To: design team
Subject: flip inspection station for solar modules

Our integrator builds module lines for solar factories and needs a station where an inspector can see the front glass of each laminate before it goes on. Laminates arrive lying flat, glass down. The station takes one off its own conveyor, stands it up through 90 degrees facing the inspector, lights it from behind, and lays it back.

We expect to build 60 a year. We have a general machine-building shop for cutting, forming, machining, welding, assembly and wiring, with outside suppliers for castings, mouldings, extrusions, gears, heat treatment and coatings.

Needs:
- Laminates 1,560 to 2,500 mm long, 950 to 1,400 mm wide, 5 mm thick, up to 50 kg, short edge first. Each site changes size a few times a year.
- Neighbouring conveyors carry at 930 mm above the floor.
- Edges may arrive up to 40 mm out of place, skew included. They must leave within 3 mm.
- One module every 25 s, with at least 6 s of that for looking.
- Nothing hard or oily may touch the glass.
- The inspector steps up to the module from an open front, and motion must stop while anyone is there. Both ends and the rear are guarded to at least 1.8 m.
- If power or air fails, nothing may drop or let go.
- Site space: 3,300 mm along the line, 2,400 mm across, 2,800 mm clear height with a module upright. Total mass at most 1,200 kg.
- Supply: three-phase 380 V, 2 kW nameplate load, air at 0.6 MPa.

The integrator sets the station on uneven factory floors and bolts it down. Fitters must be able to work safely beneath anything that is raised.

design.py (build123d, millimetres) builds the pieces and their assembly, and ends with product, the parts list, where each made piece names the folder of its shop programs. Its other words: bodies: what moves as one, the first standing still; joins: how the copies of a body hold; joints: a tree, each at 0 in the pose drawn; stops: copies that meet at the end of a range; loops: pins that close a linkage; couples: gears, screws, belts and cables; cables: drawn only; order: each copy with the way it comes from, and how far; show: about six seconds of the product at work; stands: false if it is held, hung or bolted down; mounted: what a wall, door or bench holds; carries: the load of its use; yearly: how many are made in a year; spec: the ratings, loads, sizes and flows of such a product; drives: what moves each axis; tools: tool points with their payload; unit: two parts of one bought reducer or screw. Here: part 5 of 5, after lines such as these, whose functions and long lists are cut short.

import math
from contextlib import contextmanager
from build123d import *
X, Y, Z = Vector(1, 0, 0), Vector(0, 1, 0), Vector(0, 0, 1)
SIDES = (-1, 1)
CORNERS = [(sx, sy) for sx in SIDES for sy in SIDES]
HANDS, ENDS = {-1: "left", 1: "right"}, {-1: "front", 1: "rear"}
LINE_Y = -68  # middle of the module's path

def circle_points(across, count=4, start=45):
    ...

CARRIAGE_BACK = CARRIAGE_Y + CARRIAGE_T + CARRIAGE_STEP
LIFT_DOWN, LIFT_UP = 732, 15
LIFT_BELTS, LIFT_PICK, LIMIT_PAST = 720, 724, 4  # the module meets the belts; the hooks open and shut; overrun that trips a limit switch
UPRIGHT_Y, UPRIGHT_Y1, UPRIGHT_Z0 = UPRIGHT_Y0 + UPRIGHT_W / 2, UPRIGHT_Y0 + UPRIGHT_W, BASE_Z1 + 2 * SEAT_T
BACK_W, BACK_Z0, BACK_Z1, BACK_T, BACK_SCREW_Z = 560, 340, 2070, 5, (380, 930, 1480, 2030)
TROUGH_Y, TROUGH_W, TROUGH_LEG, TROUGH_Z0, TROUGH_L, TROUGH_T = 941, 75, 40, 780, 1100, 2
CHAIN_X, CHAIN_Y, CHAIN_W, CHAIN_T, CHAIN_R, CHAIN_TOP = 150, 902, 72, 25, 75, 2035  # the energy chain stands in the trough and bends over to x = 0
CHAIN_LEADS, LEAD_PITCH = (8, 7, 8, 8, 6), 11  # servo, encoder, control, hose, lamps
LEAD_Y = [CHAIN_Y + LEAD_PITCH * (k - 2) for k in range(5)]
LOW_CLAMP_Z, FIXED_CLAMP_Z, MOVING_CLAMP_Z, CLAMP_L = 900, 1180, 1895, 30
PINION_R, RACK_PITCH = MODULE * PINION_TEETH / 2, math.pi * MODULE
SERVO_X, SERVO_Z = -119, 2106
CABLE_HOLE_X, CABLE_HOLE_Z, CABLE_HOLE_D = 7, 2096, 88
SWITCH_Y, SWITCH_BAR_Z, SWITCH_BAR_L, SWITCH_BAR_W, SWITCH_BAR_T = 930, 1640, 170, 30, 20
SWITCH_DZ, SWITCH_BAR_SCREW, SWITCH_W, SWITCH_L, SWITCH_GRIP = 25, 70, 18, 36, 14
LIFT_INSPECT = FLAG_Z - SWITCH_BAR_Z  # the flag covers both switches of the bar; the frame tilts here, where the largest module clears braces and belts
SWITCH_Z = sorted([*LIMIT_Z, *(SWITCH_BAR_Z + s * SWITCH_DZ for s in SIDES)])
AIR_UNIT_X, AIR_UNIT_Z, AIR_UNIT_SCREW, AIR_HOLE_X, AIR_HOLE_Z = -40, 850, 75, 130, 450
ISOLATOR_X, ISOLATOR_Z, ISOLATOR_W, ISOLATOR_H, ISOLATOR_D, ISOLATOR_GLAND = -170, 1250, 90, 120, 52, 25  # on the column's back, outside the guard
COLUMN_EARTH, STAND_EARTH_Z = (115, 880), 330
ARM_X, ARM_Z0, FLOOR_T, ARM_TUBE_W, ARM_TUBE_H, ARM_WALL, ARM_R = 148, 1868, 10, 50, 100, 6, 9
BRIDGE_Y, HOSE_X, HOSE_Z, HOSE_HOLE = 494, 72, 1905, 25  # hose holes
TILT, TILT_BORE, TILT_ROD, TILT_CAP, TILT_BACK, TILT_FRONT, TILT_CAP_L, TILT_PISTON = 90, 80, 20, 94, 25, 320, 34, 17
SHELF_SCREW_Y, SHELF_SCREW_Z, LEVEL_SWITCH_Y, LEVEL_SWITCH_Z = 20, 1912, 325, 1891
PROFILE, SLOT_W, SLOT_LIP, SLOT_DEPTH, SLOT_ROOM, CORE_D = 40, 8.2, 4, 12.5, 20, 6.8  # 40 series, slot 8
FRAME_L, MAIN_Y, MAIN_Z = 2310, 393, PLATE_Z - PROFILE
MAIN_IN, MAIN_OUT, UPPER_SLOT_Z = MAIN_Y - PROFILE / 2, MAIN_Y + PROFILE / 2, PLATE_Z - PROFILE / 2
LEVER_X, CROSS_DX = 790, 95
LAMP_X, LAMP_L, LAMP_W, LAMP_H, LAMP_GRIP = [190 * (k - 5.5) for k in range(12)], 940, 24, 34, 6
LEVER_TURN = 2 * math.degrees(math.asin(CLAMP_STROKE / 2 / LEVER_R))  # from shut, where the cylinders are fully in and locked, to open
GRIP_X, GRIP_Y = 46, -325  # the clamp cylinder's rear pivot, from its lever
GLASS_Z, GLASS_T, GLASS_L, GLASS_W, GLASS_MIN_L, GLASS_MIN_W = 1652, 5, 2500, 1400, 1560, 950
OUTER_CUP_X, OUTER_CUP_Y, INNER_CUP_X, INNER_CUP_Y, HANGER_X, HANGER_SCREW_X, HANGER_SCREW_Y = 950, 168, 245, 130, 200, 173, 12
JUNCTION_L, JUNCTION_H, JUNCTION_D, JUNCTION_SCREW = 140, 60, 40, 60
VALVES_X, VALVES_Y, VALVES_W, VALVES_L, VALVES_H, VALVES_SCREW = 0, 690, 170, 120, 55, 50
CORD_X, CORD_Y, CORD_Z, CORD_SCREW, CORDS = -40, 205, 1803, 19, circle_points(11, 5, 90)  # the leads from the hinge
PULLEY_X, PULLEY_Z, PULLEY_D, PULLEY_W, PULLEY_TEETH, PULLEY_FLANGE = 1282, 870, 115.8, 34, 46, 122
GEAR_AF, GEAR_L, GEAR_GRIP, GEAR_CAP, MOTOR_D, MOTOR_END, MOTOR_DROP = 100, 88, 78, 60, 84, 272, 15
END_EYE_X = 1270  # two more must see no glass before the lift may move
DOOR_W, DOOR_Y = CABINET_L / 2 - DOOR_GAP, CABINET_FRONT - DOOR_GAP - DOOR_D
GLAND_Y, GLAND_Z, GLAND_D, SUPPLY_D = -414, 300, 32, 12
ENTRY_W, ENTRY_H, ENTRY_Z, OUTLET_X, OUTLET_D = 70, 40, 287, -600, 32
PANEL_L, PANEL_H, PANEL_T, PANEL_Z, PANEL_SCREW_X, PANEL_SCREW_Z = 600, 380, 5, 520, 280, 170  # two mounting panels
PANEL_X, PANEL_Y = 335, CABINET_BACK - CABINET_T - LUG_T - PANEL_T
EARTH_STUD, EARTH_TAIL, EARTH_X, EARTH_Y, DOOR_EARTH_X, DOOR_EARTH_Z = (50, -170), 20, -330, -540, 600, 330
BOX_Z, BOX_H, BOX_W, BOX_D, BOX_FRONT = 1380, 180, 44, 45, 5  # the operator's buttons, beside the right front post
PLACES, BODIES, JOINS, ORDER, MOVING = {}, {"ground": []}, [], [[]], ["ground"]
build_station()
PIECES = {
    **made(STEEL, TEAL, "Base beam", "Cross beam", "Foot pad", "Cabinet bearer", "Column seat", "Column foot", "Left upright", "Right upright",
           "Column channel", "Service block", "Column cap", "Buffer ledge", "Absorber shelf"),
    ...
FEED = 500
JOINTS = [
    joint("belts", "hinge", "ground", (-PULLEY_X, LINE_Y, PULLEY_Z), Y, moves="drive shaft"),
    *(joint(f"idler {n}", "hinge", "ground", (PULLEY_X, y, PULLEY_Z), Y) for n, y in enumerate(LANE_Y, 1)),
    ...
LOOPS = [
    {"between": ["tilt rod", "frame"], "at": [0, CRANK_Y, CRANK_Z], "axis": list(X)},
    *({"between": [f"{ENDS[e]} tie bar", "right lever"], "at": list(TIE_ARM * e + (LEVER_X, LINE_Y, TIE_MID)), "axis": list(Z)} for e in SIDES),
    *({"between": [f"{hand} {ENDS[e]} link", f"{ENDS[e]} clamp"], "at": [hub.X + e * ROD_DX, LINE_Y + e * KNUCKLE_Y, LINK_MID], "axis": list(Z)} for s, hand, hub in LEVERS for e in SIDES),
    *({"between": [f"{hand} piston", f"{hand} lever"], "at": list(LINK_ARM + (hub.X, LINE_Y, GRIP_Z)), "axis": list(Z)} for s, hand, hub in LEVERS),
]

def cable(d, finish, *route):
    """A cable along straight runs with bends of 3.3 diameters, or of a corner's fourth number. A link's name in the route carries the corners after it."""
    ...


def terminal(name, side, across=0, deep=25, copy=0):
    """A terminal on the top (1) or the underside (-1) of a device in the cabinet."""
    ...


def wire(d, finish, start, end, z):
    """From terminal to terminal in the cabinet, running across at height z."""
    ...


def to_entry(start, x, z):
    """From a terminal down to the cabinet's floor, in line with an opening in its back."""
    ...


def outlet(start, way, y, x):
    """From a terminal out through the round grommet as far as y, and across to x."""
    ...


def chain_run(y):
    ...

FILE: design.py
def through_chain(x, layer):
    """Up the trough, through the energy chain, and up the carriage's back to its hole."""
    y, behind, beside, turn = LEAD_Y[layer], CARRIAGE_BACK + 10, 56 + LEAD_PITCH * layer, MOVING_CLAMP_Z - 45
    return ((x, y, 640), (CHAIN_X, y, TROUGH_Z0), *chain_run(y), (CHAIN_X - 2 * CHAIN_R, y, turn), (beside, behind, turn), (beside, behind, 1930),
            (LEAD_X[layer], behind, 2020), (LEAD_X[layer], behind, CABLE_HOLE_Z))


def over_hinge(x, z):
    """Through the arm's bridge and over the hinge shaft, so that it slackens as the frame rises."""
    return ((x - HOSE_X, 125, HOSE_Z + z), (x - 52, 60, 1911 + z), (x - 52, -23 - z, 1911 + z),
            "frame", (x + CORD_X, -23 - z, CORD_Z - z), (x + CORD_X, JUNCTION_Y, CORD_Z - z))


# Supply rails
#   380 V 3-phase, 2 kW, 6 A: isolator on the column's back, gland, two C10 breakers. The first feeds both contactors in series and, by the terminals, both drives.
#   Earth: the supply's fourth core runs on to the earth terminals. Both panels, the cabinet, both doors, base, column and stand have a lead and a stud
#     of their own. Trough, back sheet and fence are screwed to the column on bare faces; the motors are earthed through their cables.
#   24 V 10 A: the power supply, from the second breaker, through the fuse block. Two lamp groups of 3 A on channels of 4 A; brake 1 A on 2 A;
#     PLC, relays, scanner, valves and sensors 2 A on 3 A.
#   Air 0.6 MPa: 12 mm inlet on the air unit, hose through the energy chain to the valve terminal.
# Loads and inputs
#   Servo motor and brake: servo drive and its brake output, 4 x 1 + 2 x 0.5 mm2 through duct and chain. Encoder: the drive, by its own cable.
#   Gear motor: inverter, 4 x 1 mm2 under the front lane. Its encoder: a counter of the PLC.
#   Tilt cylinder, clamp cylinders, cups: valve terminal, which the PLC reaches by the control cable.
#   Lamps: both poles of the lamp relay, their own cable of 4 x 0.75 mm2 to the junction box, a lead to each group of six, link leads.
#   Both limit switches: the servo drive's limit inputs. Module sensors and the operator's buttons: PLC inputs, each by its own lead.
#   Level switch and reed switches: the valve terminal's inputs.
# Stop circuit
#   Area scanner: the safety relay opens both STO channels of servo drive and inverter, the brake's 24 V and the valve coils' 24 V. The brake falls in,
#     and check valves stop the cylinders. Mains, air, vacuum and lamps stay on, so the inspector steps up to the module; the cycle goes on
#     when the field is clear and pass or reject has been pressed.
#   Stop button: the same, and it drops both contactors and the dump valve until reset. The cylinders' end locks keep the hooks shut and the frame upright.
#   Tilt cut-off: the switch bar's two switches are two channels of the safety relay. It feeds the tilt valve's coils, by the terminals and a core of
#     their own in the control cable, only while both see the flag.
#   Before work under the frame, the service bolt is moved to the hole under the stop dog.
# Cables are tied to the beams and rails that they follow, and their ties and sensor plugs are left out
POWER, SERVO_LEAD, SIGNAL, HOSE, EARTH = "black rubber", "#3a3a3a rubber", "#6c6c6c rubber", "#8a9aa4 plastic", "#7fa820 plastic"
VALVES_TOP, VALVES_FRONT, JUNCTION_Y = ARM_Z0 + FLOOR_T + VALVES_H, VALVES_Y - VALVES_L / 2 + 20, LINE_Y + MAIN_IN - JUNCTION_D
LEAD_X, LUG_TOP = [CABLE_HOLE_X + y - CHAIN_Y for y in LEAD_Y], PANEL_Z + EARTH_STUD[1] + EARTH_TAIL
OUTLET_WAYS, ISOLATOR_Y, ISOLATOR_LOW = circle_points(18, 8, 0), UPRIGHT_Y1 + BACK_T + ISOLATOR_D / 2, ISOLATOR_Z - ISOLATOR_H / 2 - 20
EYES = [place.position + (0, SWITCH_W / 2, -SWITCH_L / 2) for place in PLACES["Module sensor"]]
SWITCH_INPUTS = [terminal("Servo drive", -1, 5, 70), terminal("Safety relay", -1, -8, 34), terminal("Safety relay", -1, 8, 50), terminal("Servo drive", -1, 29, 85)]
CABLES = [
    # From the site's supply to the isolator, and under base and cabinet to the gland
    cable(SUPPLY_D, POWER, (ISOLATOR_X + ISOLATOR_GLAND, ISOLATOR_Y, ISOLATOR_LOW - 100), (ISOLATOR_X + ISOLATOR_GLAND, ISOLATOR_Y, ISOLATOR_LOW)),
    cable(SUPPLY_D, POWER, *((ISOLATOR_X - ISOLATOR_GLAND + dx, y, z) for dx, y, z in ((0, ISOLATOR_Y, ISOLATOR_LOW), (0, ISOLATOR_Y, 140), (10, -345, 140))),
          (-330, -345, 140), (-400, -345, 248), (-735, -345, 248), (-735, GLAND_Y, GLAND_Z), (-625, GLAND_Y, GLAND_Z), (-625, GLAND_Y, 700),
          terminal("Breaker", 1, 15) + Z * 68, terminal("Breaker", 1, 15)),
    # In the cabinet
    wire(7, POWER, terminal("Breaker", 1, -10), terminal("Breaker", 1, copy=1), 670),
    wire(7, POWER, terminal("Breaker", -1), terminal("Contactor", -1), 515),
    wire(7, POWER, terminal("Contactor", 1, 10), terminal("Contactor", 1, copy=1), 670),
    cable(7, POWER, terminal("Contactor", -1, copy=1), terminal("Terminal strip", 1, -90)),
    wire(8, POWER, terminal("Terminal strip", -1, 80), terminal("Servo drive", -1, -25), 385),
    wire(7, POWER, terminal("Terminal strip", -1, 50), terminal("Inverter", -1, -20), 370),
    wire(6, POWER, terminal("Servo drive", 1, 25), terminal("Brake resistor", 1), 660),
    wire(6, POWER, terminal("Breaker", -1, deep=40, copy=1), terminal("Power supply", -1, 20, 40), 503),
    wire(4, SIGNAL, terminal("Power supply", 1), terminal("Fuse block", 1, -12), 675),
    cable(4, SIGNAL, terminal("Fuse block", -1, 0, 15), terminal("PLC", 1, 35, 15)),
    wire(4, SIGNAL, terminal("Fuse block", 1, 0, 40), terminal("Lamp relay", 1, 0, 40), 655),
    wire(4, SIGNAL, terminal("Fuse block", 1, 12), terminal("Safety relay", 1, -5), 675),
    wire(4, SIGNAL, terminal("Fuse block", 1, deep=66), terminal("Servo drive", 1, -20, 66), 715),
    wire(4, SIGNAL, terminal("Fuse block", 1, 8, 52), terminal("Safety relay", 1, -15, 52), 668),  # the brake's 24 V, to the relay's contacts
    wire(4, SIGNAL, terminal("Safety relay", 1, 15, 72), terminal("Servo drive", 1, -32, 80), 690),  # and on to the drive's brake output
    wire(5, SIGNAL, terminal("Safety relay", 1, 0, 60), terminal("Servo drive", 1, -8, 58), 682),  # STO, two channels
    wire(5, SIGNAL, terminal("Safety relay", 1, 15, 52), terminal("Inverter", 1, 0, 52), 706),  # STO, two channels
    wire(4, SIGNAL, terminal("Fuse block", -1, 10, 28), terminal("Terminal strip", 1, -30, 28), 506),
    wire(4, SIGNAL, terminal("Power supply", -1, -15, 8), terminal("Terminal strip", 1, -15, 8), 502),
    cable(4, SIGNAL, terminal("Lamp relay", -1, 0, 12), terminal("PLC", 1, 68, 12)),
    wire(4, SIGNAL, terminal("Lamp relay", -1, 0, 18), terminal("Terminal strip", 1, -75, 18), 520),
    wire(5, SIGNAL, terminal("Safety relay", -1, 0, 10), terminal("Terminal strip", 1, -60, 10), 510),
    *(wire(4, SIGNAL, terminal("Safety relay", 1, 5, 35 + 10 * n), terminal("Contactor", 1, -12, 35 + 10 * n, n), 660) for n in (0, 1)),
    wire(6, SIGNAL, terminal("PLC", -1, 84, 12), terminal("Terminal strip", -1, -94, 12), 380),
    wire(5, SIGNAL, terminal("PLC", -1, 75, 42), terminal("Servo drive", -1, 20, 42), 355),
    wire(5, SIGNAL, terminal("PLC", -1, 60, 42), terminal("Inverter", -1, 20, 42), 345),
    # Earth
    cable(4, EARTH, terminal("Terminal strip", -1, -80, 6), (EARTH_STUD[0] - PANEL_X, PANEL_Y - 3.5, LUG_TOP)),
    wire(4, EARTH, terminal("Terminal strip", -1, 94, 6), Vector(EARTH_STUD[0] + PANEL_X, PANEL_Y - 3.5, LUG_TOP), 393),
    cable(4, EARTH, *to_entry(terminal("Terminal strip", -1, -70), EARTH_X, 260.5), (EARTH_X, EARTH_Y + EARTH_TAIL, 260.5)),
    *(cable(4, EARTH, *to_entry(terminal("Terminal strip", -1, -55 + 5 * s, 28), s * 660, 335), (s * 660, -500, 335), (s * 655, -590, 400),
            f"{HANDS[s]} door", (s * DOOR_EARTH_X, DOOR_Y + 5.5, 400), (s * DOOR_EARTH_X, DOOR_Y + 5.5, DOOR_EARTH_Z + EARTH_TAIL)) for s in SIDES),
    cable(4, EARTH, *outlet(terminal("Terminal strip", -1, -40), 6, -280, -298.5), (-298.5, -280, 210)),
    cable(4, EARTH, *outlet(terminal("Terminal strip", -1, -33, 15), 7, -280, -268.5), (-268.5, -280, STAND_EARTH_Z - EARTH_TAIL)),
    cable(4, EARTH, *to_entry(terminal("Terminal strip", -1, 70, 8), 158, 290), (158, 800, 290), (COLUMN_EARTH[0], 825, 273.5), (COLUMN_EARTH[0], COLUMN_EARTH[1] - EARTH_TAIL, 273.5)),
    # To the scanner, the operator's box and the dump valve
    cable(4, SIGNAL, *outlet(terminal("Terminal strip", -1, -25, 28), 2, -316, -30), (-30, -200, ENTRY_Z), (-30, -200, 125), (-30, -229, 125)),
    cable(6, POWER, *to_entry(terminal("Terminal strip", -1, -5, 28), 200, 285), (200, 815, 285), (302, 815, 285), (302, 968, 170), (1368, 968, 170),
          (1368, 900, 148), (1368, -958, 148), (1422, -958, 148), (1422, -958, BOX_Z - BOX_H / 2)),
    cable(4, SIGNAL, *to_entry(terminal("Terminal strip", -1, 10, 12), 148, 296), (148, 815, 296), (AIR_HOLE_X, 860, 296), (AIR_HOLE_X, 940, 296), (AIR_HOLE_X, 940, AIR_HOLE_Z - 8),
          (AIR_HOLE_X, 1030, AIR_HOLE_Z - 8), (-150, 1015, 600), (-150, 1015, 900), (AIR_UNIT_X - 57, 1041, 900)),
    # To the conveyor and the column's switches
    cable(9, POWER, *to_entry(terminal("Inverter", -1, deep=60), OUTLET_X, 325), (OUTLET_X, -366, ENTRY_Z), (OUTLET_X, -290, ENTRY_Z), (OUTLET_X, -290, 775),
          (-700, -425, 775), (-950, -425, 775), (-1030, -509, 797), (205 - PULLEY_X, -509, 797)),
    cable(4, SIGNAL, *outlet(terminal("PLC", -1, -85, 22), 3, -290, -640), (-640, -290, 766), (-710, -425, 766), (-950, -425, 766), (-985, -509, 766),
          (-985, -509, 855), (MOTOR_END - PULLEY_X, -509, 855)),
    *(cable(4, SIGNAL, *outlet(terminal("PLC", -1, 6 * k - 75, 15), way, -304 - 3 * k, 5 * k - 220), (5 * k - 220, -304 - 3 * k, 743), (5 * k - 220, 325, 743),
            (5 * k - 220, 325, 860 - 5 * k), *jog, (eye.X, eye.Y, 860 - 5 * k), eye)
      for k, (eye, way) in enumerate(zip(EYES, (0, 1, 4, 5))) for jog in [[(0.84 * eye.X, 325, 860 - 5 * k), (0.87 * eye.X, eye.Y, 860 - 5 * k)] * (abs(eye.X) == END_EYE_X)]),
    *(cable(4, SIGNAL, *(to_entry(start, x, 298) if start.X != x else (start, (x, start.Y, 298))), (x, 806 + 5 * k, 298), (-305, 806 + 5 * k, 298), (-305, 905 - 6 * k, 298),
            (-323, 905 - 6 * k, 1000), (-323, 905 - 6 * k, z - 8), (-323, SWITCH_Y - SWITCH_W / 2, z - 8))
      for k, (start, x, z) in enumerate(zip(SWITCH_INPUTS, (170, 178, 186, 194), SWITCH_Z))),
    # The energy chain's links, as three strands
    *(cable(CHAIN_T, "black plastic", *chain_run(y), (CHAIN_X - 2 * CHAIN_R, y, MOVING_CLAMP_Z + CLAMP_L / 2)) for y in (CHAIN_Y + k * (CHAIN_W - CHAIN_T) / 2 for k in (-1, 0, 1))),
    # Through the energy chain
    cable(CHAIN_LEADS[0], SERVO_LEAD, terminal("Servo drive", -1, 17, 150), (182, PANEL_Y - 150, 277), (182, LEAD_Y[0], 277),
          *through_chain(182, 0), (LEAD_X[0], 795, CABLE_HOLE_Z), (-40, 700, 2150), (-40, 590, 2178), (SERVO_X + 28, 590, 2178)),
    cable(CHAIN_LEADS[1], SERVO_LEAD, terminal("Servo drive", -1, 7, 110), (172, PANEL_Y - 110, 277), (172, LEAD_Y[1], 277),
          *through_chain(172, 1), (LEAD_X[1], 760, CABLE_HOLE_Z), (-45, 680, CABLE_HOLE_Z), (-45, 500, CABLE_HOLE_Z), (-45, 428, 2160), (SERVO_X + 15, 428, 2160)),
    cable(CHAIN_LEADS[2], SIGNAL, *to_entry(terminal("Terminal strip", -1, 28), 162, 279), (162, LEAD_Y[2], 279),
          *through_chain(162, 2), (LEAD_X[2], 670, CABLE_HOLE_Z), (LEAD_X[2], 670, VALVES_TOP)),
    cable(CHAIN_LEADS[3], HOSE, (AIR_UNIT_X + 60, 1045, AIR_UNIT_Z), (AIR_HOLE_X, 1045, AIR_UNIT_Z), (AIR_HOLE_X, 1045, AIR_HOLE_Z), (AIR_HOLE_X, LEAD_Y[3], AIR_HOLE_Z),
          *through_chain(AIR_HOLE_X, 3), (LEAD_X[3], 760, CABLE_HOLE_Z), (30, 715, CABLE_HOLE_Z), (30, 715, VALVES_TOP)),
    cable(CHAIN_LEADS[4], SIGNAL, *to_entry(terminal("Terminal strip", -1, 38, 14), CHAIN_X, 278), (CHAIN_X, LEAD_Y[4], 278),
          *through_chain(CHAIN_X, 4), (LEAD_X[4], 775, CABLE_HOLE_Z), (LEAD_X[4], 775, 1965), (-HOSE_X, 610, 1965), (-HOSE_X, 610, HOSE_Z + CORDS[0][1]), *over_hinge(*CORDS[0])),
    # On the arm
    cable(8, HOSE, "carriage", (HOSE_X, VALVES_FRONT, HOSE_Z + 4.5), (HOSE_X, 470, HOSE_Z + 4.5), "tilt barrel", (80, 416, 1933), (TILT_CAP / 2, 416, 1933)),
    cable(8, HOSE, "carriage", (HOSE_X, VALVES_FRONT, HOSE_Z - 4.5), (HOSE_X, 460, HOSE_Z - 4.5), "tilt barrel", (80, 155, 1944), (TILT_CAP / 2, 155, 1944)),
    cable(3, SIGNAL, "carriage", (HOSE_X - 7, VALVES_FRONT, HOSE_Z), (HOSE_X - 7, 460, HOSE_Z), "tilt barrel", (60, 370, 1920), (TILT_CAP / 2 - 1, 370, 1920)),
    cable(3, SIGNAL, "carriage", (-152, LEVEL_SWITCH_Y, LEVEL_SWITCH_Z + 8), (-152, LEVEL_SWITCH_Y, 1996), (-85, LEVEL_SWITCH_Y, 1996), (-60, 670, 1984), (-60, 670, VALVES_TOP)),
    # Beside the lamps' cable: reed switches, vacuum, clamps open, clamps shut
    *(cable(6, finish, "carriage", (x - HOSE_X, VALVES_FRONT, HOSE_Z + z), *over_hinge(x, z)) for finish, (x, z) in zip((SIGNAL, HOSE, HOSE, HOSE), CORDS[1:])),
    # On the frame
    *(cable(6, SIGNAL, "frame", (s * 50, 285, 1785), (x, 285, 1785), (x, 285, MAIN_Z - PROFILE)) for s, x in zip(SIDES, LAMP_X[5:7])),
    *(cable(6, SIGNAL, "frame", (a + LAMP_W / 2, 340, 1743), (b - LAMP_W / 2, 340, 1743)) for a, b in zip(LAMP_X, LAMP_X[1:]) if a * b > 0),
    *(cable(d, finish, "frame", (s * x, JUNCTION_Y, 1780), (s * x, y, 1780), (s * 80, y, 1764), (s * LEVER_X + GRIP_X - s * 35, y, 1764), (s * LEVER_X + GRIP_X - s * 12, y, 1780))
      for s in SIDES for d, finish, x, y in ((6, HOSE, 5, -358), (3, SIGNAL, 12, -320), (6, HOSE, 19, -232))),
    *(cable(6, HOSE, "frame", (s * (20 + 6 * e), JUNCTION_Y, 1790), (s * (20 + 6 * e), LINE_Y + e * 80, 1790), (s * INNER_CUP_X, LINE_Y + e * 80, 1790),
            (s * INNER_CUP_X, LINE_Y + e * INNER_CUP_Y, 1790), (s * INNER_CUP_X, LINE_Y + e * INNER_CUP_Y, 1764)) for s, e in CORNERS),
    *(cable(6, HOSE, "frame", (s * (INNER_CUP_X + 6), LINE_Y + e * INNER_CUP_Y, 1756), (s * 600, LINE_Y + e * 210, 1756), (s * OUTER_CUP_X, LINE_Y + e * 210, 1756),
            (s * OUTER_CUP_X, LINE_Y + e * (OUTER_CUP_Y + 6), 1756)) for s, e in CORNERS),
]

product = {
    "name": "Solar module 90 degree flip inspection station",
    "yearly": 60,
    "pieces": PIECES,
    "bodies": BODIES,
    # Welds are MIG fillets, and the mesh is tacked at each wire. Cap screws are class 12.9, and all screws on what moves get thread locker.
    "joins": JOINS,
    "joints": JOINTS,
    "loops": LOOPS,
    "stops": [
        {"joint": "lift", "at": -LIFT_DOWN, "between": ["Carriage plate-1", "Buffer-1"]},
        {"joint": "lift", "at": LIFT_UP, "between": ["Stop dog-1", "Buffer-3"]},
        {"joint": "tilt", "at": 0, "between": ["Centre plate-1", "Shock absorber-1"]},
        {"joint": "tilt", "at": TILT, "between": ["Tilt rod-1", "Tilt rear cap-1"]},
        *({"joint": "clamps", "at": angle, "between": ["Clamp piston-1", "Clamp barrel-1"]} for angle in (0, LEVER_TURN)),
        *({"joint": f"{hand} door", "at": 180, "between": [f"Hinge moving leaf-{n}", f"Hinge fixed leaf-{n}"]} for hand, n in (("left", 1), ("right", 3))),
    ],
    "couples": [
        {"follows": "pinion", "drive": "lift", "ratio": -math.degrees(1 / PINION_R), "between": ["Pinion-1", "Rack-1"]},
        {"follows": "servo rotor", "drive": "pinion", "ratio": 20, "between": ["Reducer input-1", "Reducer output-1"], "unit": True},
        *({"follows": f"idler {n}", "drive": "belts", "between": [f"Idler pulley-{n}", f"Drive pulley-{n}"], "belt": f"Belt-{n}"} for n in (1, 2, 3)),
    ],
    "drives": [
        {"joint": "belts", "by": ["Gear motor-1", "Gear motor sleeve-1"], "rated": 24, "peak": 48, "speed": 380},
        {"joint": "lift", "by": ["Servo motor-1", "Servo rotor-1"], "rated": 3400, "peak": 5000, "speed": 400, "brake": True},
        # The pull at 0.6 MPa, with and without seal friction; its lever is 63 level and 168 upright, where the end lock holds it
        {"joint": "tilt rod", "by": ["Tilt barrel-1", "Tilt rod-1"], "rated": 2540, "peak": 2820, "speed": 105},
        {"joint": "clamps", "by": ["Clamp barrel-1", "Clamp piston-1"], "rated": 50, "peak": 72, "speed": 100},
    ],
    "tools": [{"on": "Centre plate-1", "at": [0, LINE_Y, GLASS_Z], "payload_kg": 50}],
    "cables": CABLES,
    "order": ORDER[0],
    "show": [
        {"move": {"lift": -LIFT_INSPECT}, "seconds": 0.7},
        {"move": {"tilt": TILT}, "seconds": 2},
        {"light": True, "seconds": 1},
        {"move": {"tilt": 0}, "seconds": 2},
        {"move": {"lift": -LIFT_BELTS}, "seconds": 1.6},
        {"move": {"clamps": LEVER_TURN}, "seconds": 0.5},
        {"move": {"belts": math.degrees(FEED / (PULLEY_D / 2)), "module": FEED}, "seconds": 1.4},
        {"move": {"belts": 0, "module": 0}, "seconds": 1.4},
        {"move": {"clamps": 0}, "seconds": 0.5},
        {"move": {"lift": 0}, "seconds": 2},
    ],
    "stands": False,
    "mounted": [f"{piece}-{n}" for piece in ("Levelling foot", "Fence foot") for n in (1, 2, 3, 4)],  # by the site's M12 floor anchors
    "carries": [{"on": [f"Hook jaw-{n}" for n in range(1, 9)], "newtons": 490}],
    "spec": {"size": [2900, 2100, 2150], "grams": 1080000, "volts": 380, "watts": 2000},
}
